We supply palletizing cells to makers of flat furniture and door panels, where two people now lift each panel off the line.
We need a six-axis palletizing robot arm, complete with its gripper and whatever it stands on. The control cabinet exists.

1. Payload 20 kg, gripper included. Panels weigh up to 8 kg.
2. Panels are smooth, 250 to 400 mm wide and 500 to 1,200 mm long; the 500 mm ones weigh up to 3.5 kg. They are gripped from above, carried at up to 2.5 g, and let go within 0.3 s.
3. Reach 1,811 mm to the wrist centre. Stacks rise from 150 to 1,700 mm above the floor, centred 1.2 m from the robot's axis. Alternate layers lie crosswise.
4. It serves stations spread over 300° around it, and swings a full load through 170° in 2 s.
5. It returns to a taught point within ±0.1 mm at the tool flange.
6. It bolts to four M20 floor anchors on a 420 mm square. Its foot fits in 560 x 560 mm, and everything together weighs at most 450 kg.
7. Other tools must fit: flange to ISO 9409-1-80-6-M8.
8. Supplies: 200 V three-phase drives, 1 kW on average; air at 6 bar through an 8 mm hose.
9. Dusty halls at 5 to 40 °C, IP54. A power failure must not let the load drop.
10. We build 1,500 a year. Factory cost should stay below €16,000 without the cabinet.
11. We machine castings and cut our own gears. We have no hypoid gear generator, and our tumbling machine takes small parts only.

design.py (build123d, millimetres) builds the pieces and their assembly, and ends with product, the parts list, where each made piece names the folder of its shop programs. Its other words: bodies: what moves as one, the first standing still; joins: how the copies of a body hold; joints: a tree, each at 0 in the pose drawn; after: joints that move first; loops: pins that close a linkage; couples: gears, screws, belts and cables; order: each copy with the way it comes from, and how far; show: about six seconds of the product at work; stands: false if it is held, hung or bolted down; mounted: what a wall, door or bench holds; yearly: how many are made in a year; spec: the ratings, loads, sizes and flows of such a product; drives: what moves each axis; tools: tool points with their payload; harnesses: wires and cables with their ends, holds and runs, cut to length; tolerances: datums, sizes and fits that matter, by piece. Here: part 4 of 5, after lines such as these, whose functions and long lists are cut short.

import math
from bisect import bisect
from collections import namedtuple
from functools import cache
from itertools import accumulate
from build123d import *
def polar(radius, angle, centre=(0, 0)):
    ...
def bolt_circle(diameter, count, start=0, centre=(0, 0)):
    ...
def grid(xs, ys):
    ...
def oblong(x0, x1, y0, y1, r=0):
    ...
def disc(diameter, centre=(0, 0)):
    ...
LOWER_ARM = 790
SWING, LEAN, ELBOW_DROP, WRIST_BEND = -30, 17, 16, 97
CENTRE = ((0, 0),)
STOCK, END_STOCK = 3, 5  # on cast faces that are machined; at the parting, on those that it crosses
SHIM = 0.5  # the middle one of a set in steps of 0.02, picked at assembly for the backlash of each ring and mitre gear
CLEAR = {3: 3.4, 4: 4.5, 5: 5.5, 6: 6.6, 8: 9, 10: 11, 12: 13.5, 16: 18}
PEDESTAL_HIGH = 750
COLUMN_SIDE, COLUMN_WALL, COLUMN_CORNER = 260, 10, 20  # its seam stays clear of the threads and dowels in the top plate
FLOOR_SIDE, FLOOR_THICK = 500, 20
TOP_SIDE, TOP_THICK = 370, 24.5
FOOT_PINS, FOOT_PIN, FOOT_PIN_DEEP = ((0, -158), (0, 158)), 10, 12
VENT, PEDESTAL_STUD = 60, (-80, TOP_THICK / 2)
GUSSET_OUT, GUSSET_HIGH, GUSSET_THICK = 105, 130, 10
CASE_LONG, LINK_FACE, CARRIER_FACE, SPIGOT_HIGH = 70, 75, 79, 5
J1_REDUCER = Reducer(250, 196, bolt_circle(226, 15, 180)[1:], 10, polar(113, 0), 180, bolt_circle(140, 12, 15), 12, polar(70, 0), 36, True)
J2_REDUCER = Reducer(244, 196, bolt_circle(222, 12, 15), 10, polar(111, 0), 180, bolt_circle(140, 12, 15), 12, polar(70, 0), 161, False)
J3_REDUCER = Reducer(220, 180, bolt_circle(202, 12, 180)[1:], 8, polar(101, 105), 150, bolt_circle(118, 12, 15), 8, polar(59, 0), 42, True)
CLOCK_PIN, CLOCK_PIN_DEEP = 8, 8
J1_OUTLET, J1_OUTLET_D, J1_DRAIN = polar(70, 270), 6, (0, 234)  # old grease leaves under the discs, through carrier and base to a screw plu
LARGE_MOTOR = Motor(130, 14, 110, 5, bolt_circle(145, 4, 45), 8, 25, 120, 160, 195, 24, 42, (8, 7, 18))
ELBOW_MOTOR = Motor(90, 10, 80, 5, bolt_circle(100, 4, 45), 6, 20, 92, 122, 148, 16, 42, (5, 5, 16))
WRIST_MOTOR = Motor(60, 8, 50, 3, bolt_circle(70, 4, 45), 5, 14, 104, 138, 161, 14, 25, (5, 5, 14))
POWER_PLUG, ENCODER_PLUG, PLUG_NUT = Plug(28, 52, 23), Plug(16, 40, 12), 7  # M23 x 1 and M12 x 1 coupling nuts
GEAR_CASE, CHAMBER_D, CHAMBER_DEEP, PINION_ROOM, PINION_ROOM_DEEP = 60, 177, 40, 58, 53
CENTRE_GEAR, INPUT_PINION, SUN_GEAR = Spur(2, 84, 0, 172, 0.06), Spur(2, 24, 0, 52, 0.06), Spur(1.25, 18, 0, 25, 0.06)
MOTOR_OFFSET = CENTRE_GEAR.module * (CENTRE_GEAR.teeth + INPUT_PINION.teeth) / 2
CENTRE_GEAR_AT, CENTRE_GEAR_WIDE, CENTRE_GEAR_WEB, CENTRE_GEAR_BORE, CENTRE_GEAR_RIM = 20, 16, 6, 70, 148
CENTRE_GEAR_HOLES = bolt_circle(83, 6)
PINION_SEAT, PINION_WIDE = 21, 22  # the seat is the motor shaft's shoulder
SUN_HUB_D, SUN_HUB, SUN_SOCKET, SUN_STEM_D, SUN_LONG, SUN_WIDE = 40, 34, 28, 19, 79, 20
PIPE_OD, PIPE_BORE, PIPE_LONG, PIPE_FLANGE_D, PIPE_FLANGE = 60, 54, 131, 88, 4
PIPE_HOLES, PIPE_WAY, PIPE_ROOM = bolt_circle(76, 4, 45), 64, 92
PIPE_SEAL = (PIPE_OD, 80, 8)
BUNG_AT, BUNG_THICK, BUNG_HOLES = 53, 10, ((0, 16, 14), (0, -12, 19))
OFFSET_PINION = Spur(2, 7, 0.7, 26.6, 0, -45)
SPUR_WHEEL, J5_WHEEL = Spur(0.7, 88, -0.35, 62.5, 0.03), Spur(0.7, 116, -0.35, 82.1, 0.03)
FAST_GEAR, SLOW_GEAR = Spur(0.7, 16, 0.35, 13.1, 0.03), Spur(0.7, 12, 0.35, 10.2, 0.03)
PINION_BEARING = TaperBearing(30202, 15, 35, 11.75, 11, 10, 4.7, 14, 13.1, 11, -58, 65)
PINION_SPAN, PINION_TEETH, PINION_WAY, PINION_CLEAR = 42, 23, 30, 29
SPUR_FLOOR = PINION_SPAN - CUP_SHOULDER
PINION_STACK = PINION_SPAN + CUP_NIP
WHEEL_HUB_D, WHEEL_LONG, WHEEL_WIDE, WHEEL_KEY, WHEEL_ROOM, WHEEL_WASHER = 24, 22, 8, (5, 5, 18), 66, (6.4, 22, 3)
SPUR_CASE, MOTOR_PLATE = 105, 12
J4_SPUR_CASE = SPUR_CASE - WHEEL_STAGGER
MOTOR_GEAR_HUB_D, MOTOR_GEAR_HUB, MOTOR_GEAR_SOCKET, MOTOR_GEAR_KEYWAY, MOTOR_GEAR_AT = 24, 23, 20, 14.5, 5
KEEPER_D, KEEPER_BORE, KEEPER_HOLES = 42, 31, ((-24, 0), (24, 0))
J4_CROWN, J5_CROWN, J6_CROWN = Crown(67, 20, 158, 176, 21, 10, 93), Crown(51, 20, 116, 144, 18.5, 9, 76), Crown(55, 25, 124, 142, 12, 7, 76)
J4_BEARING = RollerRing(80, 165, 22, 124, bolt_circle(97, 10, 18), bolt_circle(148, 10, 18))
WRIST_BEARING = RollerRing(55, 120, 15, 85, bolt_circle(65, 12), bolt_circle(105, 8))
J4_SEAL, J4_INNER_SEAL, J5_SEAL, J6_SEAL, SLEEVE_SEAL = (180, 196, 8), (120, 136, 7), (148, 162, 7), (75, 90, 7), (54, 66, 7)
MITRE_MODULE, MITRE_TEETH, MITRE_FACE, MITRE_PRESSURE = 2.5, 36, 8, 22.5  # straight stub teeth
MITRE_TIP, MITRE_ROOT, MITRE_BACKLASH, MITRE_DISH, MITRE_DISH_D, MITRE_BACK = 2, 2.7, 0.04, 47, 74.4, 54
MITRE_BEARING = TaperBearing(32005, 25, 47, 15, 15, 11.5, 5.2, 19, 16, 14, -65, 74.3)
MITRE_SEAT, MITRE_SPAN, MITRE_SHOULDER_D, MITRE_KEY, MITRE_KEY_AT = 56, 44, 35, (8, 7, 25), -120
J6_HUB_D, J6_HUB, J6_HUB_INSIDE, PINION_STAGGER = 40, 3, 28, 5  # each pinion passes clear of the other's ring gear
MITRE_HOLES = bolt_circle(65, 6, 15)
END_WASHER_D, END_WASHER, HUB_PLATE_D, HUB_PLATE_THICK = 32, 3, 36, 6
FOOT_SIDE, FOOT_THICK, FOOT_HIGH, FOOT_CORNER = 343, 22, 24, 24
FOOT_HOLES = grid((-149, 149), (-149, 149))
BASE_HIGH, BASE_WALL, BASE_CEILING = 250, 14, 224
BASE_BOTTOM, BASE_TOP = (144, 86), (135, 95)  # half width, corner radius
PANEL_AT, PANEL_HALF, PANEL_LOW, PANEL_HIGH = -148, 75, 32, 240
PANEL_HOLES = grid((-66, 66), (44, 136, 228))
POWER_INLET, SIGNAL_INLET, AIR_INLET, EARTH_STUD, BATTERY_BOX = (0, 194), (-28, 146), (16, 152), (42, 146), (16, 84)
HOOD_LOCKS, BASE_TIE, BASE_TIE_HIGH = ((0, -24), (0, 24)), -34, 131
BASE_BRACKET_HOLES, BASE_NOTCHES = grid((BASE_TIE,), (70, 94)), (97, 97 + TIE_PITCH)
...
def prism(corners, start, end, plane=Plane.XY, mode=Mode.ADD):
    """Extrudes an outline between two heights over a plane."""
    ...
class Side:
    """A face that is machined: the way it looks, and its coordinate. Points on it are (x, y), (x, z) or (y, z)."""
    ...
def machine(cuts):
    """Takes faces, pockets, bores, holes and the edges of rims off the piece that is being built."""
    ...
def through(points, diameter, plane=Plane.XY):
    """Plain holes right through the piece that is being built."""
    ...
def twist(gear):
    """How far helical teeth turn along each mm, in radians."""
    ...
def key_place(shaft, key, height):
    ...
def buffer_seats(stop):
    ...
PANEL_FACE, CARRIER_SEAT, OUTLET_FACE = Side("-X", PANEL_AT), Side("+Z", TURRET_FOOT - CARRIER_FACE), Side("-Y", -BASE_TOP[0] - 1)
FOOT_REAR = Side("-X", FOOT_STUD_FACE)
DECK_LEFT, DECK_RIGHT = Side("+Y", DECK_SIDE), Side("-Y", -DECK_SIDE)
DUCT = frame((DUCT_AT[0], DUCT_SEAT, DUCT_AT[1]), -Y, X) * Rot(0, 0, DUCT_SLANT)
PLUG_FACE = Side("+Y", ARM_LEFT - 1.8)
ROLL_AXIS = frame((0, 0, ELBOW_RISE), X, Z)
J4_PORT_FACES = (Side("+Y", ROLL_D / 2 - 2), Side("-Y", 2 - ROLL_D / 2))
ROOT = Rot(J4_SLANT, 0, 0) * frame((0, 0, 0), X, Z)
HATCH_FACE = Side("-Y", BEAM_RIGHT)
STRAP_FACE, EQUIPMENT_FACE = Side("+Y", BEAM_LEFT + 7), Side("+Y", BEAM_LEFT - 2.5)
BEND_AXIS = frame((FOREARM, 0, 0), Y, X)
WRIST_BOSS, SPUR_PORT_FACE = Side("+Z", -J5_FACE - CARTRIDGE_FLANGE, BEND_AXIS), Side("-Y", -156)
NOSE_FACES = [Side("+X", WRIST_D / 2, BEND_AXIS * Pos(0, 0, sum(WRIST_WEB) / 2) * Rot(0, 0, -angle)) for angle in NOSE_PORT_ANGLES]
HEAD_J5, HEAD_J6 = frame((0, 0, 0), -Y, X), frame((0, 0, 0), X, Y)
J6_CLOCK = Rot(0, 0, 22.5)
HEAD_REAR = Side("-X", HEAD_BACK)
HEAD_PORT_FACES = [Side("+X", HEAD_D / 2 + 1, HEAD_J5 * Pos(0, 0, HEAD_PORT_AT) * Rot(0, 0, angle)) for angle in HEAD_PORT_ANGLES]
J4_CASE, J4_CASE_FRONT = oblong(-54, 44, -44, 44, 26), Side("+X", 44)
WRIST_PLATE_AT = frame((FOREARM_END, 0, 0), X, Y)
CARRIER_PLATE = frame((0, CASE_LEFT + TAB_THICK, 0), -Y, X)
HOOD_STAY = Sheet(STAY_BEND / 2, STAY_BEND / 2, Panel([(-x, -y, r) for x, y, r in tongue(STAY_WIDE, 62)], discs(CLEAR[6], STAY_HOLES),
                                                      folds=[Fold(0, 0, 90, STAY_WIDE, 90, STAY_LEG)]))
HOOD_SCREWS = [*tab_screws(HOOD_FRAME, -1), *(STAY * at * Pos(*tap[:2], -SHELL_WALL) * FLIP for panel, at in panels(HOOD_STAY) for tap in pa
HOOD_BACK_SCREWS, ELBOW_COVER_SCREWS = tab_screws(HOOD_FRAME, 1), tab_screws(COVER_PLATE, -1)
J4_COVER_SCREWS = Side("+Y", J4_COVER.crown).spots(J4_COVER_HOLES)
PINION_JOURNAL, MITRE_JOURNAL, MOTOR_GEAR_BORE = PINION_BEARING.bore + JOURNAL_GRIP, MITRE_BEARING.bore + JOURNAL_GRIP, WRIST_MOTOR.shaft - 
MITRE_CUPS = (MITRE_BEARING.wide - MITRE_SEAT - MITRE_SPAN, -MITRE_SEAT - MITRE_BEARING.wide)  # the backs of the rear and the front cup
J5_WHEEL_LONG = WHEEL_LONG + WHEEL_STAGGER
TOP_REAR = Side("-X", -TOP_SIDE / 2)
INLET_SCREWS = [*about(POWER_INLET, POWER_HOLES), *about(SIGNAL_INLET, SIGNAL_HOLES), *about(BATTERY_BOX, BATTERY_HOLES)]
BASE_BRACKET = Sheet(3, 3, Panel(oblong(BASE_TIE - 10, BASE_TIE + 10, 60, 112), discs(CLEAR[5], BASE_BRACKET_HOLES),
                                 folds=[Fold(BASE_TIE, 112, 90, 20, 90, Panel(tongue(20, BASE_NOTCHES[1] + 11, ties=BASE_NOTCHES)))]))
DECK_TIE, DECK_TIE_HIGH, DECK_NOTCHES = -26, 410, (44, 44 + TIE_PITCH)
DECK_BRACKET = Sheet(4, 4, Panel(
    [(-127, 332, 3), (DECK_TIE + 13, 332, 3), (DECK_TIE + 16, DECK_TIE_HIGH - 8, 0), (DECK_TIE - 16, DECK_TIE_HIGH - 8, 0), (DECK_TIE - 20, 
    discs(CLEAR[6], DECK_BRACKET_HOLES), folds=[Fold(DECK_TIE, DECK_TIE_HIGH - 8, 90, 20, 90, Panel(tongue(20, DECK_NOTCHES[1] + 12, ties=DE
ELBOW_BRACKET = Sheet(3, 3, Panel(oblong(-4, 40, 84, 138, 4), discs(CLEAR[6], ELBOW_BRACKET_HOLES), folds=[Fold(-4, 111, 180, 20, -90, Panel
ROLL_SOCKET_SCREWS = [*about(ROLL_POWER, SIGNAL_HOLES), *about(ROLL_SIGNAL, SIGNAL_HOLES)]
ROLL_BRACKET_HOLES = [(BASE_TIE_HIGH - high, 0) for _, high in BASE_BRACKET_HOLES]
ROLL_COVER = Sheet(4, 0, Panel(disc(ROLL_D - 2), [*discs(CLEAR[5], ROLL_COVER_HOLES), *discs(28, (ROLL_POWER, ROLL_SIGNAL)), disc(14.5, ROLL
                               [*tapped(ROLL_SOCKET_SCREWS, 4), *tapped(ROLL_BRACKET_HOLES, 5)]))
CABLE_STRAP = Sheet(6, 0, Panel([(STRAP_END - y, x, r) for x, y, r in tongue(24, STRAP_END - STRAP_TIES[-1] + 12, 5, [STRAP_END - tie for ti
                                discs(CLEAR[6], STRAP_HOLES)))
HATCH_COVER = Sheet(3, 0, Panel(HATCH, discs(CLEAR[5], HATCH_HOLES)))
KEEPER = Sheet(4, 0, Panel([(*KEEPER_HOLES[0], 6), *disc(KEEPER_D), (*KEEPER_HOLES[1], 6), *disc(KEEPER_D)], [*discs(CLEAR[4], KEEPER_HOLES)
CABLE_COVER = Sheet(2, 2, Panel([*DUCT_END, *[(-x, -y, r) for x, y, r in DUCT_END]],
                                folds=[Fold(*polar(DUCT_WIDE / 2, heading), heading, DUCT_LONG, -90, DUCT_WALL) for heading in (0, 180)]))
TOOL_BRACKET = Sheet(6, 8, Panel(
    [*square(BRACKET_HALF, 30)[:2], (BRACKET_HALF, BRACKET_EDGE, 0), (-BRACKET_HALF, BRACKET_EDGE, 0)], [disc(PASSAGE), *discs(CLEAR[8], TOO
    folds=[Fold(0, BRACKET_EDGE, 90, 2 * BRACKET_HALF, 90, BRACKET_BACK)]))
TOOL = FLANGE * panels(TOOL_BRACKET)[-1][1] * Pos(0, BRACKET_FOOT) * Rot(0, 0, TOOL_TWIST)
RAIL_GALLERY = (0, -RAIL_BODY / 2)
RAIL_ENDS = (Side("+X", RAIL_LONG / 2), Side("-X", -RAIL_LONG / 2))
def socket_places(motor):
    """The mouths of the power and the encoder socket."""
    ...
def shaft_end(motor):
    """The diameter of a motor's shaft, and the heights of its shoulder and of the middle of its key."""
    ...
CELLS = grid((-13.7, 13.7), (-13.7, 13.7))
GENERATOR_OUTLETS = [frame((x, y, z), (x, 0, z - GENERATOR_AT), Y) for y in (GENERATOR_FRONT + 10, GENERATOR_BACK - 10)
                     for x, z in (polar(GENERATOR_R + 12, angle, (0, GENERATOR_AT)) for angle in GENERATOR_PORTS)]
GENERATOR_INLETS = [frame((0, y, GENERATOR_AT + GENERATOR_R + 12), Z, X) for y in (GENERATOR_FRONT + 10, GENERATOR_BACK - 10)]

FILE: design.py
def make_vacuum_generator():
    with BuildPart() as generator:
        prism(disc(2 * GENERATOR_R, (0, GENERATOR_AT)), -GENERATOR_BACK, -GENERATOR_FRONT, Plane.XZ)
        split(bisect_by=Plane.XY.offset(GENERATOR_SOLE))
        fillet(generator.edges(), 3)
        prism(oblong(-42, 42, 2 - BEAM_SIDE, -2, 3), BEAM_Y + BEAM_SIDE / 2, -GENERATOR_BACK, Plane.XZ)
        prism(GENERATOR_FIELD, -GENERATOR_FRONT - 1.5, -GENERATOR_FRONT, Plane.XZ, Mode.SUBTRACT)
        x, y, z = SILENCER_AT
        prism(oblong(x - 24, x, y - 12, y + 12, 2), z - 12, GENERATOR_SOLE)  # the exhaust
        for valve in (-12, 22):  # supply and blow-off
            prism(oblong(valve, valve + 30, y - 10, y + 10, 2), GENERATOR_SOLE - 12, GENERATOR_SOLE)
        for port in GENERATOR_OUTLETS + GENERATOR_INLETS:
            prism(disc(13), -16, 0, Plane(port))
        through(GENERATOR_HOLES, CLEAR[6], Plane.XZ)
        machine([Side("-Y", GENERATOR_FRONT).bore(11, GENERATOR_BACK - GENERATOR_FRONT, GENERATOR_HOLES)])
    return generator.part


def make_vacuum_window():
    """Over the vacuum switch's readout."""
    with BuildPart() as window:
        prism(SWITCH_WINDOW, -GENERATOR_FRONT, 4 - GENERATOR_FRONT, Plane.XZ)
    return window.part


# ---------------------------------------------------------------- Where each copy goes, in the order of assembly

PLACES, BODIES, JOINS, ORDER, SPINDLES, COUPLES = {}, {"base": []}, [], [], [], []
steps = ORDER


def copy(piece, body, at):
    PLACES.setdefault(piece, []).append(at)
    name = f"{piece}-{len(PLACES[piece])}"
    BODIES.setdefault(body, []).append(name)
    return name


def step(names, at, travel, lead=0):
    """The copies come in along the z of a frame; from below it if the travel is negative. With a lead they are screwed in."""
    screwed = {"lead": lead, "at": point(at, 0, 0, 0)} if lead else {}
    steps.append({"put": names, "from": direction(at, 0, 0, math.copysign(1, travel)), "travel": abs(travel), **screwed} if travel else {"put": names})


def put(piece, body, places, travel=0, press=None):
    places = [places] if isinstance(places, Location) else places
    names = [copy(piece, body, at) for at in places]
    step(names, places[0], travel)
    JOINS.extend([name, press, "press"] for name in names if press)
    return names[0]


def over(at, points, height=0):
    return [at * Pos(x, y, height) for x, y in points]


def under(at, points, height=0):
    return [place * FLIP for place in over(at, points, height)]


def screws(kind, d, long, body, places, locked=True, reach=5):
    """Screws at plastics, plugs and the earth terminal go in dry."""
    return put(f"{kind} screw M{d}x{long}" + " with thread lock" * locked, body, places, long + reach)


def fasten_cover(body, places):
    """Rubber washers take up the scatter of a formed wall."""
    for at in places:
        put("Cover washer", body, at, 10)
        screws("Button", 5, 10, body, at * Pos(0, 0, COVER_WASHER), locked=False)

def bond(kind, d, long, body, at):
    """A dry screw on a toothed washer, which bites through any paint. Gives the screw, and the face under its head."""
    put(f"Toothed washer M{d}", body, at, 10)
    seat = at * Pos(0, 0, TOOTHED_WASHERS[d][2])
    return screws(kind, d, long, body, seat, locked=False), seat


def bench(group=None):
    """What follows is built aside as a group; without a name, on the robot."""
    global steps
    steps = [] if group else ORDER
    if group:
        ORDER.append({"group": group, "steps": steps})


def hinge(name, on, at, **more):
    SPINDLES.append({"name": name, "type": "hinge", "on": on, "moves": name, "at": point(at, 0, 0, 0), "axis": direction(at, 0, 0, 1), **more})


def spindle(name, on, at, drive, ratio, between, **more):
    """A shaft that turns about the z of a frame and follows another joint."""
    hinge(name, on, at)
    COUPLES.append({"follows": name, "drive": drive, "ratio": ratio, "between": between, **more})


def meshing(wheel, wheel_angle, gear, spot):
    """The angle at which a gear at that spot meets its wheel tooth in gap."""
    towards = math.degrees(math.atan2(spot[1], spot[0]))
    return towards + 180 + ((towards - wheel_angle) * wheel.teeth - 180) / gear.teeth


def build_reducer(axis, reducer, at, housing, link, link_turn, sun_turn=0):
    bench(f"{axis} reducer")
    output, shaft = at * Rot(0, 0, link_turn), f"{axis} centre gear" if reducer.hollow else f"{axis} rotor"
    unit = [copy(f"{axis} reducer case", housing, at), copy(f"{axis} reducer carrier", link, output), copy(f"{axis} reducer input", shaft, at * Rot(0, 0, sun_turn))]
    step(unit, at, 0)
    put(f"Oil seal {reducer.out_d}", housing, at * Pos(0, 0, -CASE_LONG), -30, press=unit[0])
    put(f"O-ring {reducer.pilot + 2}", housing, at * Pos(0, 0, -0.8), 40)
    put("Dowel 8x16", housing, at * Pos(*reducer.case_pin, -CLOCK_PIN_DEEP), 20, press=unit[0])
    put("Dowel 8x16", link, output * Pos(*reducer.out_pin, -CARRIER_FACE - CLOCK_PIN_DEEP), -20, press=unit[1])
    spindle(shaft, housing, at, axis, reducer.ratio, [unit[2], unit[1]], unit=True)
    if reducer.hollow:
        put(f"O-ring {PIPE_OD + 4}", link, output * Pos(0, 0, 0.8 - CARRIER_FACE), -20)
        put("Cable pipe", link, output * Pos(0, 0, -CARRIER_FACE), -150)
        screws("Cap", 4, 12, link, under(output, PIPE_HOLES, -CARRIER_FACE - PIPE_FLANGE))
        gear = put("Centre gear", shaft, at * Pos(0, 0, CENTRE_GEAR_AT), 50)
        screws("Cap", 5, 16, shaft, over(at, CENTRE_GEAR_HOLES, CENTRE_GEAR_AT + CENTRE_GEAR_WEB))
        return gear


def build_motor(axis, name, motor, at, body, turn, gear):
    """A motor with the gear on its shaft."""
    bench(f"{axis} motor")
    rotor, shaft = f"{axis} rotor", at * Rot(0, 0, turn)
    unit = [*(copy(f"{name} motor {part}", body, at) for part in ("stator", "brake", "encoder")), copy(f"{name} motor rotor", rotor, shaft)]
    step(unit, at, 0)
    put(f"O-ring {motor.pilot + 2}", body, at * Pos(0, 0, 0.8), -50)
    put("Key {}x{}x{}".format(*motor.key), rotor, shaft * key_place(motor.shaft, motor.key, shaft_end(motor)[2]), 90)
    if motor is WRIST_MOTOR:
        return put(gear, rotor, shaft * Pos(0, 0, -MOTOR_GEAR_AT) * FLIP, 30, press=unit[-1])
    hub = shaft * Pos(0, 0, -PINION_SEAT) * FLIP
    gear = put(gear, rotor, hub, 30)
    if axis == "J2":
        screws("Cap", 6, 70, rotor, hub * Pos(0, 0, SUN_LONG))
    else:
        put("Shaft end plate", rotor, hub * Pos(0, 0, PINION_WIDE), 10)
        screws("Cap", 6, 16, rotor, hub * Pos(0, 0, PINION_WIDE + END_WASHER))
    return gear


def fit_motor(axis, motor, at, body):
    step([f"@{axis} motor"], at, 130)
    screws("Cap", motor.screw, motor.screw_length, body, over(at, motor.holes, motor.flange))


def fit_reducer(axis, reducer, at, body):
    step([f"@{axis} reducer"], at, -120)
    screws("Cap", reducer.case_screw, CASE_LONG, body, under(at, reducer.case_holes, 1.5 * reducer.case_screw + 1 - CASE_LONG))


def fit_bearing(bearing, at, travel, fixed, turning, shaft):
    """The cone is pressed on; the cup slides into its H7 bore."""
    rings = [copy(f"Bearing {bearing.number} outer ring", fixed, at), copy(f"Bearing {bearing.number} inner ring", turning, at)]
    step(rings, at, travel)
    JOINS.append([rings[1], shaft, "press"])


def build_wrist_drive(axis, at, body, crown, ring_turn, gear, wheel, wheel_copy, spot, case):
    """The pinion on its two bearings, back to back, and the motor that drives it. Gives the pinion with its frame, and the motor's frame."""
    name, ratio = f"{axis} pinion", crown.teeth / OFFSET_PINION.teeth
    shaft, motor = at * Rot(0, 0, ring_turn * ratio), at * Pos(*spot, case + MOTOR_PLATE)
    bench(name)
    pinion = put("Offset pinion", name, shaft)
    put("Pinion shim", name, at * Pos(0, 0, -SHIM), 70)
    fit_bearing(PINION_BEARING, at * Pos(0, 0, PINION_BEARING.wide) * FLIP, -70, body, name, pinion)
    put("Pinion sleeve", name, at * Pos(0, 0, PINION_BEARING.cone), 60)
    put("Pinion spacer", body, at * Pos(0, 0, PINION_BEARING.wide), 60)
    fit_bearing(PINION_BEARING, at * Pos(0, 0, PINION_STACK - PINION_BEARING.wide), 40, body, name, pinion)
    put("Key 5x5x18", name, shaft * key_place(PINION_JOURNAL, WHEEL_KEY, PINION_SPAN + WHEEL_LONG / 2), 20)
    driver = build_motor(axis, "Wrist", WRIST_MOTOR, motor, body, meshing(wheel, ring_turn * ratio, gear, spot), f"Motor gear {gear.teeth}")
    spindle(name, body, at, *(("J6 ring", ratio) if axis == "J6" else (axis, -ratio)), [pinion, f"{axis} ring gear-1"])
    spindle(f"{axis} rotor", body, motor, name, -wheel.teeth / gear.teeth, [driver, wheel_copy])
    return (pinion, shaft), motor


def fit_pinion(axis, at, body):
    step([f"@{axis} pinion"], at, 140, lead=2 * math.pi / twist(OFFSET_PINION))
    put("Bearing keeper", body, at * Pos(0, 0, SPUR_FLOOR), 75)
    screws("Cap", 4, 12, body, over(at, KEEPER_HOLES, SPUR_FLOOR + KEEPER.thick))


def fit_wheel(axis, pinion, shaft, wheel="Spur wheel", long=WHEEL_LONG, screw=("Button", 6, 16)):
    name, end = f"{axis} pinion", shaft * Pos(0, 0, PINION_STACK + long)
    put(wheel, name, shaft * Pos(0, 0, PINION_STACK), 75, press=pinion)
    put("Wheel washer", name, end, 50)
    screws(*screw, name, end * Pos(0, 0, WHEEL_WASHER[2]))


def fit_stop(body, at):
    step([copy("Stop block", body, at * frame((STOP_RADIUS - STOP_THICK / 2, 0, 0), X, Y))], at, 90)
    screws("Cap", 12, 35, body, over(at, STOP_HOLES, STOP_FOOT))


def fit_plugs(body, at, face, points):
    put("Screw plug", body, [at * spot for spot in face.spots(points)], 20)


def on(at, places):
    return [at * place for place in places]


# Pedestal
put("Floor plate", "base", Location())
put("Column", "base", Pos(0, 0, FLOOR_THICK), 50)
for quarter in range(4):
    gusset = copy("Gusset", "base", Rot(0, 0, 90 * quarter) * frame((COLUMN_SIDE / 2, GUSSET_THICK / 2, FLOOR_THICK), -Y, X))
    step([gusset], Location(), PEDESTAL_HIGH)
    JOINS += [[gusset, "Column-1", "weld"], [gusset, "Floor plate-1", "weld"]]
TOP = BASE * Pos(0, 0, -TOP_THICK)
put("Top plate", "base", TOP, 50)
JOINS += [["Column-1", "Floor plate-1", "weld"], ["Top plate-1", "Column-1", "weld"]]  # MAG fillet welds, drawn without beads
put("Dowel 10x24", "base", over(BASE, FOOT_PINS, -FOOT_PIN_DEEP), 20, press="Top plate-1")

# Connector plate: z points into the base
PANEL = BASE * frame((PANEL_AT - GASKET - PANEL_THICK, 0, 0), X, Y)
POWER, SIGNAL, AIR, BATTERY = under(PANEL, (POWER_INLET, SIGNAL_INLET, AIR_INLET, BATTERY_BOX))
BOARD = PANEL * Pos(*BATTERY_BOX, BATTERY_DEEP + BOARD_STAND)
bench("connector plate")
put("Connector plate", "base", PANEL)
put("Power inlet", "base", POWER, 40)
put("Signal inlet", "base", SIGNAL, 40)
put("Air inlet", "base", AIR, 40)
put("Air inlet nut", "base", PANEL * Pos(*AIR_INLET, PANEL_THICK), 30)
EARTH_SCREW = screws("Button", 5, 6, "base", PANEL * Pos(*EARTH_STUD, PANEL_THICK), locked=False)  # on bare metal
put("Base bracket", "base", PANEL * Pos(0, 0, PANEL_THICK), 30)
screws("Button", 5, 8, "base", over(PANEL, BASE_BRACKET_HOLES, PANEL_THICK + BASE_BRACKET.thick))
put("Battery box", "base", BATTERY, 80)
put("Battery cell", "base", over(BATTERY, CELLS, -48), 70)
put("Battery lid", "base", BATTERY * Pos(0, 0, 2), 20)
screws("Button", 4, 10, "base", under(PANEL, INLET_SCREWS, -4), locked=False)
put("Battery board", "base", BOARD, 20)
screws("Cap", 3, 8, "base", over(BOARD, BOARD_HOLES, BOARD_THICK), locked=False)

# J1. The three reducers run in NLGI 00 reducer grease, J4 and the wrist in ISO VG 150 gear oil, each case three quarters full
SPUR_TURN = meshing(CENTRE_GEAR, 0, INPUT_PINION, (-MOTOR_OFFSET, 0))
SPUR_RATIO = -CENTRE_GEAR.teeth / INPUT_PINION.teeth
wheel = build_reducer("J1", J1_REDUCER, TURRET * J1_SEAT, "turret", "base", -SWING)
put(f"O-ring {J1_OUTLET_D + 4}", "base", BASE * CARRIER_SEAT.plane.location * Pos(*J1_OUTLET, 0.8), -20)
pinion = build_motor("J1", "Large", LARGE_MOTOR, TURRET * J1_MOTOR_SEAT, "turret", SPUR_TURN - 90, "J1 pinion")
spindle("J1 rotor", "turret", TURRET * J1_MOTOR_SEAT, "J1 centre gear", SPUR_RATIO, [pinion, wheel])
bench("base and turret")
put("Turret", "turret", TURRET)
put("Oil seal 60", "turret", TURRET * J1_SEAT * Pos(0, 0, CHAMBER_DEEP + PIPE_SEAL[2]) * FLIP, 60, press="Turret-1")
fit_reducer("J1", J1_REDUCER, TURRET * J1_SEAT, "turret")
fit_stop("turret", TURRET * TURRET_STOP)
bench("stand")
put("Base", "base", BASE)
fit_plugs("base", BASE, OUTLET_FACE, [J1_DRAIN])
fit_stop("base", BASE * BASE_STOP)
step(["@base and turret"], BASE, 100)
screws("Cap", 12, 40, "base", under(BASE, J1_REDUCER.out_holes, BASE_CEILING))
bench()
step(["@stand"], BASE, 50)
for foot in over(BASE, FOOT_HOLES, FOOT_THICK):
    put("Washer M16", "base", foot, 20)
    screws("Cap", 16, 45, "base", foot * Pos(0, 0, 3))
fit_motor("J1", LARGE_MOTOR, TURRET * J1_MOTOR_SEAT, "turret")

# J2 and the lower arm
build_reducer("J2", J2_REDUCER, TURRET * J2_SEAT, "turret", "lower arm", LEAN, 180)
build_motor("J2", "Large", LARGE_MOTOR, TURRET * J2_MOTOR_SEAT, "turret", 0, "J2 input gear")
bench()
fit_reducer("J2", J2_REDUCER, TURRET * J2_SEAT, "turret")
fit_plugs("turret", TURRET, Side("+Y", CASE_LEFT), J2_PORTS)
put("Hood frame", "turret", TURRET * CARRIER_PLATE, -160)
screws("Cap", 6, 16, "turret", under(TURRET * CARRIER_PLATE, HOOD_FRAME_HOLES))
put("Hood stay", "turret", TURRET * STAY, 160)
screws("Cap", 6, 16, "turret", over(TURRET * STAY, STAY_HOLES, HOOD_STAY.thick))
fit_motor("J2", LARGE_MOTOR, TURRET * J2_MOTOR_SEAT, "turret")
for seat in on(TURRET, buffer_seats(J2_STOP)):
    put("J2 stop buffer", "turret", seat, 20)
for face, y, travel in ((DECK_RIGHT, -DECK_SIDE, 30), (DECK_LEFT, DECK_SIDE + DECK_BRACKET.thick, -160)):
    fit_plugs("turret", TURRET, face, [J1_PORT])
    put("Deck bracket", "turret", TURRET * frame((0, y, 0), -Y, X), travel)
    screws("Cap", 6, 12, "turret", on(TURRET, face.spots(DECK_BRACKET_HOLES, DECK_BRACKET.thick)))
RIGHTWARD = ARM * frame((0, 0, 0), -Y, X)
step([copy("Lower arm", "lower arm", ARM)], RIGHTWARD, 150)
screws("Cap", 12, 40, "lower arm", over(RIGHTWARD, J2_REDUCER.out_holes, -J2_DISH_FLOOR))
put("Core plug", "lower arm", on(ARM, PLUG_FACE.spots(CORE_HOLES)), 30, press="Lower arm-1")
ARM_EARTH = bond("Cap", 6, 10, "lower arm", ARM * DUCT * Pos(*ARM_STUD))

# J3 and the elbow
wheel = build_reducer("J3", J3_REDUCER, ELBOW * J3_SEAT, "elbow", "lower arm", J3_MOTOR_ANGLE - ELBOW_DROP)
pinion = build_motor("J3", "Elbow", ELBOW_MOTOR, ELBOW * J3_MOTOR_SEAT, "elbow", SPUR_TURN - J3_MOTOR_ANGLE, "J3 pinion")
spindle("J3 rotor", "elbow", ELBOW * J3_MOTOR_SEAT, "J3 centre gear", SPUR_RATIO, [pinion, wheel])
bench("elbow")
put("Elbow casing", "elbow", ELBOW)
put("Oil seal 60", "elbow", ELBOW * J3_SEAT * Pos(0, 0, CHAMBER_DEEP + PIPE_SEAL[2]) * FLIP, 110, press="Elbow casing-1")
put("Oil seal 180", "elbow", ELBOW * ROLL_AXIS * Pos(0, 0, ROLL_FRONT - 1) * FLIP, -30, press="Elbow casing-1")
put("Seal race", "elbow", ELBOW * ROLL_AXIS * Pos(0, 0, SEAL_RACE_AT), 50, press="Elbow casing-1")
fit_reducer("J3", J3_REDUCER, ELBOW * J3_SEAT, "elbow")
for seat in on(ELBOW, buffer_seats(J3_STOP)):
    put("J3 stop buffer", "elbow", seat, 20)
fit_plugs("elbow", ELBOW, Side("+Y", CASE_LEFT), J3_PORTS)
for face in J4_PORT_FACES:
    fit_plugs("elbow", ELBOW, face, [J4_PORT])
put("Elbow cover plate", "elbow", ELBOW * CARRIER_PLATE, -110)
screws("Cap", 6, 16, "elbow", under(ELBOW * CARRIER_PLATE, COVER_PLATE_HOLES))
fit_motor("J3", ELBOW_MOTOR, ELBOW * J3_MOTOR_SEAT, "elbow")
NECK = ELBOW * frame((0, NECK_SEAT + ELBOW_BRACKET.thick, 0), -Y, X)
put("Elbow bracket", "elbow", NECK, -130)
screws("Cap", 6, 12, "elbow", under(NECK, ELBOW_BRACKET_HOLES))
bench()
step(["@elbow"], RIGHTWARD, -100)
screws("Cap", 8, 30, "lower arm", over(RIGHTWARD * Pos(0, LOWER_ARM), J3_REDUCER.out_holes, -J3_DISH_FLOOR))

# J4 and the forearm
J4_DRIVE = ELBOW * J4_SET
j4_pinion, J4_MOTOR_SEAT = build_wrist_drive("J4", J4_DRIVE, "elbow", J4_CROWN, 0, SLOW_GEAR, SPUR_WHEEL, "Spur wheel-1", J4_MOTOR, J4_SPUR_CASE)
bench("forearm")
put("Forearm", "forearm", FORE)
step([copy("J4 bearing outer ring", "forearm", FORE * ROOT * Pos(0, 0, J4_AT)), copy("J4 bearing inner ring", "elbow", ELBOW * ROLL_AXIS * Pos(0, 0, J4_AT))],
     ELBOW * J4_RING, 40)
put("J4 gear shim", "forearm", ELBOW * J4_RING * Pos(0, 0, -SHIM), 20)
put("J4 ring gear", "forearm", ELBOW * J4_RING, 20)
screws("Cap", 5, 45, "forearm", over(ELBOW * J4_RING, J4_BEARING.outer_holes, J4_CROWN.web))
put("Oil seal 120", "forearm", ELBOW * J4_RING * Pos(0, 0, J4_CROWN.web - J4_INNER_SEAL[2]), 30, press="J4 ring gear-1")
screws("Button", 5, 6, "forearm", on(FORE, EQUIPMENT_FACE.spots(EQUIPMENT_HOLES)), locked=False)  # they close the threads for the user's hose clips
STRAP = FORE * frame((0, BEAM_LEFT + 7 + CABLE_STRAP.thick, 0), -Y, X)
step([copy("Cable strap", "forearm", STRAP)], FORE * ROOT, 400)
screws("Button", 6, 16, "forearm", under(STRAP, STRAP_HOLES))
bench("J4 pinion housing")
put("Pinion housing", "elbow", J4_DRIVE)
put("Dowel 6x20", "elbow", over(J4_DRIVE, J4_DOWELS, J4_SPUR_CASE - 8), 30, press="Pinion housing-1")
fit_plugs("elbow", J4_DRIVE, J4_CASE_FRONT, [J4_DRAIN])
bench()
step(["@forearm"], FORE * ROOT, 80)
screws("Cap", 5, 60, "elbow", under(ELBOW * ROLL_AXIS, J4_BEARING.inner_holes, ROLL_SCREW_SEAT))
step(["@J4 pinion housing"], J4_DRIVE, 80)
screws("Cap", 5, 25, "elbow", over(J4_DRIVE, J4_SEAT_HOLES, SPUR_FLOOR - 6))
fit_pinion("J4", J4_DRIVE, "elbow")
fit_wheel("J4", *j4_pinion)
put("J4 motor plate", "elbow", J4_DRIVE * Pos(0, 0, J4_SPUR_CASE), 30)
screws("Cap", 5, 20, "elbow", over(J4_DRIVE, J4_PLATE_HOLES, J4_SPUR_CASE + MOTOR_PLATE))
fit_motor("J4", WRIST_MOTOR, J4_MOTOR_SEAT, "elbow")

# Wrist head with J6
J6_BEARING, BEND = HEAD * HEAD_J6 * Pos(0, 0, J6_AT), FORE * BEND_AXIS
BEVEL_TURN = WRIST_BEND + 180 / MITRE_TEETH
BEVEL, HOLLOW_BEVEL, RETAINER = BEND * Rot(0, 0, BEVEL_TURN), HEAD * frame((0, 0, 0), -X, -Y), J6_BEARING * J6_CLOCK * Pos(0, 0, WRIST_BEARING.wide)
bench("seal retainer")
put("Seal retainer", "wrist head", RETAINER)
put("Oil seal 75", "wrist head", RETAINER * Pos(0, 0, RETAINER_THICK) * FLIP, -20, press="Seal retainer-1")
bench("J6 output")  # bearing and gear are on the flange's pilot before any screw is tightened
put("Tool flange", "flange", FLANGE)
step(["@seal retainer"], J6_BEARING, -70)
step([copy("Wrist bearing outer ring", "wrist head", J6_BEARING * J6_CLOCK), copy("Wrist bearing inner ring", "flange", J6_BEARING * Rot(0, 0, 15))], J6_BEARING, -60)
screws("Cap", 5, 30, "flange", over(FLANGE, MITRE_HOLES, -6))
put("Hollow gear shim", "flange", HOLLOW_BEVEL * Pos(0, 0, -J6_AT), 40)
put("Hollow bevel gear", "flange", HOLLOW_BEVEL, 40)
screws("Cap", 5, 20, "flange", over(HOLLOW_BEVEL, MITRE_HOLES, -MITRE_DISH))
bench("J5 bearing")
put("Bevel cartridge", "forearm", BEND)
step([copy("Wrist bearing outer ring", "wrist head", HEAD * HEAD_J5 * Pos(0, 0, J5_AT)), copy("Wrist bearing inner ring", "forearm", WRIST * HEAD_J5 * Pos(0, 0, J5_AT))],
     BEND, 30)
JOINS.append(["Wrist bearing inner ring-2", "Bevel cartridge-1", "press"])
bench("bevel shaft")  # it stands on its gear's dish under the press
bevel_shaft = put("Bevel gear shaft", "J6 bevel", BEVEL)
put("Bevel shim", "J6 bevel", BEND * Pos(0, 0, -MITRE_SEAT), -90)
fit_bearing(MITRE_BEARING, BEND * Pos(0, 0, MITRE_CUPS[1]), -90, "forearm", "J6 bevel", bevel_shaft)
put("Bevel sleeve", "J6 bevel", BEND * Pos(0, 0, MITRE_CUPS[0]), -70)
step(["@J5 bearing"], BEND, -90)
fit_bearing(MITRE_BEARING, BEND * Pos(0, 0, MITRE_CUPS[0]) * FLIP, 60, "forearm", "J6 bevel", bevel_shaft)
put("Ring gear spacer", "J6 bevel", BEND * Pos(0, 0, J6_HUB_INSIDE - J6_CROWN_AT), -50)
put("Key 8x7x25", "J6 bevel", BEVEL * key_place(MITRE_JOURNAL, MITRE_KEY, MITRE_KEY_AT), 60)
bench("wrist head")
put("Wrist head", "wrist head", HEAD)
put("Oil seal 54", "wrist head", HEAD * HEAD_J6 * Pos(0, 0, HEAD_FLOOR - SLEEVE_SEAL[2]), 50, press="Wrist head-1")
step(["@J6 output"], J6_BEARING, 60)
screws("Cap", 5, 25, "wrist head", over(RETAINER, WRIST_BEARING.outer_holes, RETAINER_THICK - 6), reach=30)
GLAND = HEAD * HEAD_REAR.plane.location
put("Conduit gland", "wrist head", GLAND, 110)
screws("Cap", 5, 16, "wrist head", over(GLAND, GLAND_HOLES, 6), locked=False)
step(["@bevel shaft"], BEND, -60)
J5_GEAR = FORE * J5_RING * Rot(0, 0, -WRIST_BEND)
put("J5 gear shim", "wrist head", J5_GEAR * Pos(0, 0, -SHIM), 70)
put("J5 ring gear", "wrist head", J5_GEAR, 70)
screws("Cap", 5, 35, "wrist head", over(J5_GEAR, WRIST_BEARING.outer_holes, J5_CROWN.web))
for face in HEAD_PORT_FACES:
    fit_plugs("wrist head", HEAD, face, CENTRE)
spindle("J6 bevel", "wrist head", BEND, "J6", 1, ["Bevel gear shaft-1", "Hollow bevel gear-1"])

# The wrist is a differential: the bevel shaft turns by J6 in the head, so the ring gear that is keyed to it turns by J5 + J6 in the housing
hinge("J6 ring", "forearm", BEND)
RING_GEAR_KEY = {"between": ["J6 bevel", "J6 ring"], "at": point(BEVEL, MITRE_BEARING.bore / 2, 0, MITRE_KEY_AT), "axis": direction(BEVEL, 0, 0, 1)}

# Wrist housing with the drives of J5 and J6
# Here and at J4, the metal faces at motor plates, pinion housing and roller rings get anaerobic flange sealant; its film isn't drawn
# Ring and mitre gears are quenched under a press, ground on seat and pilot true to their teeth, lapped with their mates, and kept in pairs
j6_pinion, J6_MOTOR_SEAT = build_wrist_drive("J6", FORE * J6_SET, "forearm", J6_CROWN, BEVEL_TURN - 180, FAST_GEAR, SPUR_WHEEL, "Spur wheel-2", J6_MOTOR, SPUR_CASE)
j5_pinion, J5_MOTOR_SEAT = build_wrist_drive("J5", FORE * J5_SET, "forearm", J5_CROWN, -WRIST_BEND, SLOW_GEAR, J5_WHEEL, "J5 spur wheel-1", J5_MOTOR, SPUR_CASE)
JOINT_FACE, WRIST_SIDE = FORE * WRIST_PLATE_AT, BEND * Pos(0, 0, WRIST_RIGHT) * FLIP
bench("wrist")
put("Wrist housing", "forearm", FORE)
put("Oil seal 148", "forearm", BEND * Pos(0, 0, WRIST_LEFT - 1) * FLIP, -70, press="Wrist housing-1")
step(["@wrist head"], BEND, 120)
screws("Cap", 5, 45, "forearm", under(BEND, WRIST_BEARING.inner_holes, WRIST_WEB[1] + 6))
put("J6 ring gear", "J6 ring", BEVEL * Pos(0, 0, -J6_CROWN_AT), -60)
put("Hub end plate", "J6 bevel", under(BEVEL, CENTRE, -J6_CROWN_AT - J6_HUB), 30)
screws("Cap", 8, 20, "J6 bevel", under(BEVEL, CENTRE, -J6_CROWN_AT - J6_HUB - HUB_PLATE_THICK))
fit_pinion("J6", FORE * J6_SET, "forearm")
fit_pinion("J5", FORE * J5_SET, "forearm")
fit_wheel("J6", *j6_pinion)
fit_wheel("J5", *j5_pinion, "J5 spur wheel", J5_WHEEL_LONG, ("Cap", 6, 30))
put("Dowel 6x28", "forearm", over(JOINT_FACE, WRIST_DOWELS, -8), -30, press="Wrist housing-1")
put("Wrist motor plate", "forearm", JOINT_FACE, -40)
screws("Cap", 5, 14, "forearm", under(JOINT_FACE, WRIST_PLATE_HOLES, 6))
fit_motor("J5", WRIST_MOTOR, J5_MOTOR_SEAT, "forearm")
fit_motor("J6", WRIST_MOTOR, J6_MOTOR_SEAT, "forearm")
put("Wrist gasket", "forearm", WRIST_SIDE * SQUEEZED, 40)
put("Wrist cover", "forearm", WRIST_SIDE * Pos(0, 0, GASKET), 40)
screws("Cap", 4, 12, "forearm", over(WRIST_SIDE, WRIST_COVER_HOLES, GASKET + WRIST_COVER_RIM))
fit_plugs("forearm", FORE, SPUR_PORT_FACE, [SPUR_PORT])
for face in NOSE_FACES:
    fit_plugs("forearm", FORE, face, CENTRE)
bench()
step(["@wrist"], JOINT_FACE, 200)
for bolt in over(JOINT_FACE, WRIST_BOLTS, MOTOR_PLATE + WRIST_FLANGE_THICK):
    screws("Cap", 8, 40, "forearm", bolt)

# Vacuum frame
RAILS = [TOOL * Rot(0, 0, turn) * Pos(0, -RAIL_Y, RAIL_TOP) for turn in (0, 180)]
POSTS = grid(POSTS_X, (-BEAM_Y, BEAM_Y))
FITTINGS = over(TOOL, [(x, y) for y in (-RAIL_Y, RAIL_Y) for x in FITTINGS_X], RAIL_TOP)
bench("tool bracket")
bracket = put("Tool bracket", "flange", FLANGE)
for x, travel in ((CHEEK_AT, 50), (-CHEEK_AT - CHEEK_THICK, -50)):
    JOINS.append([put("Bracket cheek", "flange", FLANGE * frame((x, 0, 0), X, Y), travel), bracket, "weld"])
JOINS.append([put("Centring ring", "flange", FLANGE * Pos(0, 0, -CENTRING_DEEP), -20), bracket, "weld"])
put("Dowel 8x16", "flange", FLANGE * Pos(*TOOL_DOWEL, 1 - TOOL_DOWEL_DEEP), -20, press=bracket)
bench()
step(["@tool bracket"], FLANGE, 30)
screws("Cap", 8, 14, "flange", over(FLANGE, TOOL_HOLES, TOOL_BRACKET.thick), reach=200)
put("Frame beam", "flange", over(TOOL, grid((0,), (-BEAM_Y, BEAM_Y)), -BEAM_SIDE / 2), -30)
put("Washer M6", "flange", under(TOOL, FRAME_HOLES, -BEAM_SIDE), 10)
screws("Cap", 6, 40, "flange", under(TOOL, FRAME_HOLES, -BEAM_SIDE - 1.6))

step([copy("Slot block", "flange", TOOL * spot) for spot in Side("+Y", 2 - BEAM_Y - BEAM_SIDE / 2).spots(GENERATOR_HOLES)], TOOL * frame((0, 0, 0), X, Y), 470)
put("Frame post", "flange", under(TOOL, POSTS, -BEAM_SIDE), 30)
for post in over(TOOL, POSTS):
    screws("Cap", 6, 40, "flange", post)
put("Frame beam", "flange", over(TOOL, grid((0,), (-BEAM_Y, BEAM_Y)), RAIL_TOP + BEAM_SIDE / 2), -30)
for end in (Side("+X", BEAM_LONG / 2), Side("-X", -BEAM_LONG / 2)):
    caps = [copy("End cap", "flange", beam * end.spots(CENTRE)[0]) for beam in PLACES["Frame beam"]]
    step(caps, TOOL * end.plane.location, 20)
    JOINS.extend([cap, f"Frame beam-{k}", "press"] for k, cap in enumerate(caps, 1))
put("Vacuum rail", "flange", RAILS, -30)
screws("Cap", 6, 45, "flange", under(TOOL, POSTS, RAIL_TOP - RAIL_LIP))
for rail in RAILS:
    put("Suction cup", "flange", under(rail, grid(CUPS_X, (0,)), -RAIL_BODY), 30)
    for end in RAIL_ENDS:
        fit_plugs("flange", rail, end, [RAIL_GALLERY])
put("Hose fitting", "flange", FITTINGS, 20)
step([copy("Vacuum generator", "flange", TOOL), copy("Vacuum window", "flange", TOOL), copy("Silencer", "flange", TOOL * frame(SILENCER_AT, X, Y))],
     TOOL * frame((0, 0, 0), -Y, X), 60)
screws("Cap", 6, 35, "flange", on(TOOL, Side("-Y", GENERATOR_BACK).spots(GENERATOR_HOLES)))

# The forearm's harness is made up on the rear cover's sockets, and fed in before the cover closes
REAR_INSIDE = ELBOW * ROLL_AXIS * Pos(0, 0, ROLL_REAR - GASKET)
REAR = REAR_INSIDE * FLIP
REAR_POWER, REAR_SIGNAL, REAR_AIR = over(REAR, (ROLL_POWER, ROLL_SIGNAL, ROLL_AIR), ROLL_COVER.thick)
bench("rear cover")
put("J4 rear cover", "elbow", REAR)
put("Wrist power socket", "elbow", REAR_POWER, 40)
put("Signal inlet", "elbow", REAR_SIGNAL, 40)
screws("Button", 4, 10, "elbow", over(REAR, ROLL_SOCKET_SCREWS, ROLL_COVER.thick + 4), locked=False)
put("Air inlet", "elbow", REAR_AIR, 40)
put("Air inlet nut", "elbow", under(REAR, [ROLL_AIR]), 30)
put("Base bracket", "elbow", REAR_INSIDE * Rot(0, 0, 90) * Pos(-BASE_TIE, -BASE_TIE_HIGH), 30)
screws("Button", 5, 8, "elbow", over(REAR_INSIDE, ROLL_BRACKET_HOLES, BASE_BRACKET.thick))
bench()
put("J4 cover gasket", "elbow", REAR_INSIDE * SQUEEZED, -30)
step(["@rear cover"], REAR, 130)
screws("Cap", 5, 14, "elbow", over(REAR, ROLL_COVER_HOLES[1:], ROLL_COVER.thick))
bond("Cap", 5, 14, "elbow", REAR * Pos(*ROLL_COVER_HOLES[0], ROLL_COVER.thick))

# The arm's harness is fed in at the base and plugged; then the covers close over it
J3_PLUGS, REAR_PLUGS = on(ELBOW * J3_MOTOR_SEAT, socket_places(ELBOW_MOTOR)), [at * Pos(0, 0, INLET_OUT) for at in (REAR_POWER, REAR_SIGNAL)]
put("Round plug", "elbow", J3_PLUGS[0], 20)
put("Round plug", "elbow", REAR_PLUGS, 20)
put("Connector gasket", "base", PANEL * Pos(0, 0, PANEL_THICK) * SQUEEZED, -30)
put("Encoder plug", "elbow", J3_PLUGS[1], 20)
step(["@connector plate"], PANEL, -120)
screws("Cap", 5, 14, "base", under(PANEL, PANEL_HOLES))
BUNG = TURRET * J1_SEAT * Pos(0, 0, BUNG_AT)
steps.append({"put": [copy("Cable bung", "turret", BUNG)], "path": [direction(BUNG, *move) for move in ((0, 0, 12), (0, 50, 0), (280, 0, 0))]})
JOINS.append(["Cable bung-1", "Turret-1", "press"])
put("Cable cover", "lower arm", ARM * DUCT * Pos(0, 0, DUCT_DEEP), 50)
screws("Cap", 6, 12, "lower arm", over(ARM * DUCT, DUCT_HOLES[1:], CABLE_COVER.thick))
bond("Cap", 6, 10, "lower arm", ARM * DUCT * Pos(*DUCT_HOLES[0], CABLE_COVER.thick))
HATCH_SEAT = FORE * HATCH_FACE.plane.location
put("Forearm gasket", "forearm", HATCH_SEAT * SQUEEZED, 30)
put("Forearm cover", "forearm", HATCH_SEAT * Pos(0, 0, GASKET), 30)
screws("Cap", 5, 12, "forearm", over(HATCH_SEAT, HATCH_HOLES, GASKET + HATCH_COVER.thick))
J4_COVER_SEAT = J4_DRIVE * Rot(0, 0, -90)
step([copy("J4 motor cover", "elbow", J4_COVER_SEAT)], FORE * ROOT, 130)
fasten_cover("elbow", on(J4_COVER_SEAT, J4_COVER_SCREWS))
for cover, body, at, travel, fixings in (("Elbow cover", "elbow", ELBOW, -200, ELBOW_COVER_SCREWS), ("Hood", "turret", TURRET, -250, HOOD_SCREWS),
                                         ("Hood back", "turret", TURRET, 250, HOOD_BACK_SCREWS)):
    step([copy(cover, body, at)], RIGHTWARD, travel)
    fasten_cover(body, on(at, fixings))
put("Power hood", "base", POWER * Pos(0, 0, INLET_OUT), 30)
screws("Cap", 4, 12, "base", over(POWER, HOOD_LOCKS, INLET_OUT + 5), locked=False)
put("Round plug", "base", SIGNAL * Pos(0, 0, INLET_OUT), 30)
PLATE_EARTH = bond("Button", 5, 6, "base", PANEL * Pos(*STRAP_STUD) * Rot(0, 180, 0))
FOOT_EARTHS = [bond("Cap", 6, 10, "base", at) for at in on(BASE, FOOT_REAR.spots(FOOT_STUDS))]
PEDESTAL_EARTH = bond("Cap", 6, 10, "base", TOP * TOP_REAR.spots([PEDESTAL_STUD])[0])
BASE_LEAN = (BASE_BOTTOM[0] - BASE_TOP[0]) / (BASE_HIGH + STOCK)
BASE_LEFT = BASE * frame((RATING_PLATE_AT[0], BASE_BOTTOM[0] - BASE_LEAN * RATING_PLATE_AT[1], RATING_PLATE_AT[1]), (0, 1, BASE_LEAN), -X)
JOINS.append([put("Rating plate", "base", BASE_LEFT, 20), "Base-1", "glue"])


# ---------------------------------------------------------------- Wiring

# The six-axis amplifier, the supplies and the two-channel stop chain that cuts the amplifier are in the controller's cabinet.
# 200 V 3-phase from the amplifier, power inlet, 4 wires a motor: J1, J2 18 A (peak 40) on the 40 A contacts, J3 6.5 A (17), J4 to J6 3.6 A (6).
#   At the axes' top speeds the motors induce 151, 173 and 163 V at J1 to J3, and 135 V at most in the wrist;
#   J6's induces 160 V at the 5000 rpm that it may reach while J5 turns too.
# Earth: turret, elbow and forearm through their motors; connector plate and lower arm by wires of their own from the power inlet;
#   the base by its own cable from the cabinet and a strap from the plate; the pedestal by a strap from the base.
# 24 V from the brake outputs, power inlet, 2 wires a brake: 0.9 A at most each; the brakes close without it.
# 5 V, 0.15 A each, and the serial line from the amplifier's encoder inputs: signal inlet, two twisted pairs in a screen an encoder.
#   Each screen runs from pin 8 and the shell of the encoder's plug to the earthed shell of the signal inlet.
# 6 V, 50 uA each, from the four cells through the battery board: 2 wires an encoder, for the turn count.
# 24 V, 0.2 A from the tool I/O: two wires of the power inlet. Two outputs and an input: signal inlet. They go on in one tool cable, beside air at 6 bar,
#   to the ejector's supply valve, blow-off valve and vacuum switch. Blowing 60 l a minute into the rails' 0.27 l sets the panel free in 0.2 s.
# The lines of J5, J6 and the tool part at the J4 rear cover. Every run is tied untwisted at the middle of its axis's travel.

def end(on, by, at, **more):
    """A plug or terminal that leaves along the z of a frame."""
    return {"on": on, "by": by, "at": point(at, 0, 0, 0), "out": direction(at, 0, 0, 1), "row": direction(at, 1, 0, 0), **more}


def hold(at, spot, along, **held):
    return {"at": point(at, *spot), "along": direction(at, *along), **held}


def contacts(at, rows, columns, pitch):
    spots = grid(*([pitch * (k - (count - 1) / 2) for k in range(count)] for count in (rows, columns)))
    return {str(k + 1): point(at, *spot, 0) for k, spot in enumerate(spots)}


def power_leads(axis, size, amps, start, first, finish, last=1):
    """A motor's six wires, in the order of a 5 + PE insert: the third is the leading earth contact."""
    leads = [(f"{axis} U", size, "red", amps), (f"{axis} V", size, "white", amps), ("PE", size, "green-yellow", 0),
             (f"{axis} BRAKE+", "AWG22", "orange", 0.9), (f"{axis} BRAKE-", "AWG22", "blue", 0.9), (f"{axis} W", size, "black", amps)]
    return [[net, f"{start}.{first + k}", f"{finish}.{last + k}", f"{awg} {colour} PTFE 600 V", load] for k, (net, awg, colour, load) in enumerate(leads)]


def battery_leads(start, first, finish, last=5):
    return [[net, f"{start}.{first + k}", f"{finish}.{last + k}", f"AWG26 {colour} PTFE", 0.001] for k, (net, colour) in enumerate((("VBAT", "red"), ("GND", "black")))]


def encoder_cable(axis, start, first, screen, finish, last=1):
    cores = [[f"{axis} {net}", str(first + k), str(last + k), colour, 0.15]
             for k, (net, colour) in enumerate((("5V", "brown"), ("0V", "white"), ("DATA+", "green"), ("DATA-", "yellow")))]
    return {"kind": "2x2x0.14 screened robot cable", "from": start, "to": finish, "cores": [*cores, ["SCREEN", screen, str(last + 7), "drain", 0]]}


def tool_cable(cores, start, first, finish, last=1):
    return {"kind": f"{len(cores)}x0.25 robot cable", "from": start, "to": finish,
            "cores": [[net, str(first + k), str(last + k), colour, 0.2] for k, (net, colour) in enumerate(cores)]}


def earth_end(stud, size, way):
    """A ring terminal under an earth screw. Its wire leaves that way in the screw's frame."""
    screw, at = stud
    return end(screw, f"ring M{size}", at * frame((0, 0, 0), way, Z))


def motor_ends(axis, motor, seat, power_on, encoder_on, plug, **more):
    power_at, encoder_at = on(seat, socket_places(motor))
    return {f"{axis} power": end(power_on, plug, power_at, keyed=f"{axis} label and lead length", **more),
            f"{axis} encoder": end(encoder_on, "M12 8", encoder_at, keyed=f"{axis} label and lead length", **more)}


def coil(at, radius, start, turn, low, high, count=5):
    """A loose turn round the z of a frame: it takes up an axis's travel by bending."""
    return [point(at, *polar(radius, start + turn * k / (count - 1)), low + (high - low) * k / (count - 1)) for k in range(count)]


INSIDE, AIR_HOSE = Pos(0, 0, -INLET_IN) * FLIP, {"kind": "white PU hose 8x5", "d": 8}
SCREEN_LUGS = {f"S{k + 1}": point(SIGNAL * INSIDE, *spot, 0) for k, spot in enumerate(bolt_circle(25, 7))}
TOOL_PINS = 25  # the first of the tool's three signals in both signal inlets; at J4 its supply has the two contacts before them
TOOL_SUPPLY, TOOL_SIGNALS = (("+24V", "brown"), ("0V", "blue")), (("VALVE", "white"), ("VACUUM", "black"), ("BLOW-OFF", "grey"))
ENDS = {
    "power": end("Power inlet-1", "ferrule", POWER * INSIDE, pins=contacts(POWER * INSIDE, 7, 6, 5)),
    "signal": end("Signal inlet-1", "solder", SIGNAL * INSIDE, pins=contacts(SIGNAL * INSIDE, 7, 4, 3) | SCREEN_LUGS),
    "air": end("Air inlet-1", "fitting", AIR * INSIDE),
    "earth": end(EARTH_SCREW, "ring M5", PANEL * frame((*EARTH_STUD, PANEL_THICK), Y, Z)),
    "battery": {"board": "Battery board-1", "ref": "J2"},
    **motor_ends("J1", LARGE_MOTOR, TURRET * J1_MOTOR_SEAT, "Large motor brake-1", "Large motor encoder-1", "M23 6"),
    **motor_ends("J2", LARGE_MOTOR, TURRET * J2_MOTOR_SEAT, "Large motor brake-2", "Large motor encoder-2", "M23 6"),
    **motor_ends("J3", ELBOW_MOTOR, ELBOW * J3_MOTOR_SEAT, "Elbow motor brake-1", "Elbow motor encoder-1", "M23 6"),
    **motor_ends("J4", WRIST_MOTOR, J4_MOTOR_SEAT, *["Wrist motor encoder-1"] * 2, "M12 power 6", exit=direction(J4_MOTOR_SEAT, *-X), row=direction(J4_MOTOR_SEAT, *Y)),
    "wrist power": end("Wrist power socket-1", "M23 12", REAR_PLUGS[0] * Pos(0, 0, POWER_PLUG.long), drawn="Round plug-2"),
    "wrist signal": end("Signal inlet-2", "M23 28", REAR_PLUGS[1] * Pos(0, 0, POWER_PLUG.long), drawn="Round plug-3"),
    "wrist air": end("Air inlet-2", "fitting", REAR_AIR * Pos(0, 0, INLET_OUT)),
    "arm earth": earth_end(ARM_EARTH, 6, -Y),
}
ENDS["J3 power"].update(drawn="Round plug-1", at=point(J3_PLUGS[0], 0, 0, POWER_PLUG.long))
ENDS["J3 encoder"].update(drawn="Encoder plug-1", at=point(J3_PLUGS[1], 0, 0, ENCODER_PLUG.long))
for name in ("power", "signal", "air", "earth", "battery"):
    ENDS[name]["after"] = "Battery board-1"  # made up on the connector plate, on the bench
FOREARM_ENDS = {
    "power": end("Wrist power socket-1", "solder", REAR_POWER * INSIDE, pins=contacts(REAR_POWER * INSIDE, 4, 3, 5), after="Base bracket-2"),
    "signal": end("Signal inlet-2", "solder", REAR_SIGNAL * INSIDE, pins=contacts(REAR_SIGNAL * INSIDE, 7, 4, 3), after="Base bracket-2"),
    "air": end("Air inlet-2", "fitting", REAR_AIR * INSIDE, after="Base bracket-2"),
    **motor_ends("J5", WRIST_MOTOR, J5_MOTOR_SEAT, *["Wrist motor encoder-3"] * 2, "M12 power 6"),
    **motor_ends("J6", WRIST_MOTOR, J6_MOTOR_SEAT, *["Wrist motor encoder-2"] * 2, "M12 power 6"),
    "ejector air": end("Vacuum generator-1", "fitting", TOOL * GENERATOR_INLETS[0]),
    "ejector": end("Vacuum generator-1", "M8 5", TOOL * GENERATOR_INLETS[1]),
}  # the forearm is open at its mouth: its motors and plugs are IP67, and the backs of both sockets are potted
WIRES = [["PE", "power.37", "earth.1", "AWG14 green-yellow PTFE 600 V"], ["PE>SCREEN", "power.38", "signal.S7", "AWG20 green-yellow PTFE 600 V"],
         ["PE", "power.39", "arm earth.1", "AWG14 green-yellow PTFE 600 V"],
         *([net, f"power.{40 + k}", f"wrist signal.{TOOL_PINS - 2 + k}", f"AWG24 {colour} PTFE 600 V", 0.2] for k, (net, colour) in enumerate(TOOL_SUPPLY))]
CABLES = [AIR_HOSE | {"from": "air", "to": "wrist air"}, tool_cable(TOOL_SIGNALS, "signal", TOOL_PINS, "wrist signal", TOOL_PINS)]
FOREARM_WIRES, FOREARM_CABLES = [], [AIR_HOSE | {"from": "air", "to": "ejector air"}, tool_cable(TOOL_SUPPLY + TOOL_SIGNALS, "signal", TOOL_PINS - 2, "ejector")]
for n, (axis, *wire) in enumerate((("J1", "4 mm2", 18), ("J2", "4 mm2", 18), ("J3", "AWG16", 6.5), ("J4", "AWG20", 3.6), ("J5", "AWG20", 3.6), ("J6", "AWG20", 3.6))):
    parted = f"{axis} power" in FOREARM_ENDS
    power, signal, power_pin, signal_pin = ("wrist power", "wrist signal", 6 * (n - 4) + 1, 8 * (n - 4) + 1) if parted else (f"{axis} power", f"{axis} encoder", 1, 1)
    WIRES += power_leads(axis, *wire, "power", 6 * n + 1, power, power_pin) + battery_leads("battery", 2 * n + 1, signal, signal_pin + 4)
    CABLES.append(encoder_cable(axis, "signal", 4 * n + 1, f"S{n + 1}", signal, signal_pin))
    if parted:
        FOREARM_WIRES += power_leads(axis, *wire, "power", power_pin, f"{axis} power") + battery_leads("signal", signal_pin + 4, f"{axis} encoder")
        FOREARM_CABLES.append(encoder_cable(axis, "signal", signal_pin, str(signal_pin + 7), f"{axis} encoder"))

HOLDS = {
    **{name: hold(PANEL, (BASE_TIE, BASE_TIE_HIGH, PANEL_THICK + 6 + notch), Z, tie="Base bracket-1", after="Battery board-1")
       for name, notch in zip(("base", "base loop"), BASE_NOTCHES)},
    **{f"bung {side}": hold(BUNG, (x, y, BUNG_THICK / 2), Z, by="Cable bung-1", after="Cable bung-1") for side, (x, y, _) in zip(("left", "right"), BUNG_HOLES)},
    "deck left": hold(TURRET, (DECK_TIE, DECK_SIDE - 4 - DECK_NOTCHES[0], DECK_TIE_HIGH + 9), Y, tie="Deck bracket-2"),
    **{name: hold(TURRET, (DECK_TIE, -DECK_SIDE - 8 - notch, DECK_TIE_HIGH + 11), -Y, tie="Deck bracket-1") for name, notch in zip(("deck right", "deck loop"), DECK_NOTCHES)},
    **{name: hold(ARM * DUCT, (0, way * (DUCT_LONG / 2 + notch), DUCT_DEEP - 11), Y, tie="Cable cover-1", after="Cable cover-1")
       for way, names in ((-1, ("duct low", "arm low")), (1, ("duct high", "arm high"))) for name, notch in zip(names, DUCT_NOTCHES)},
    "elbow": hold(ELBOW, (-20, 85, 111), Z, tie="Elbow bracket-1"),
}
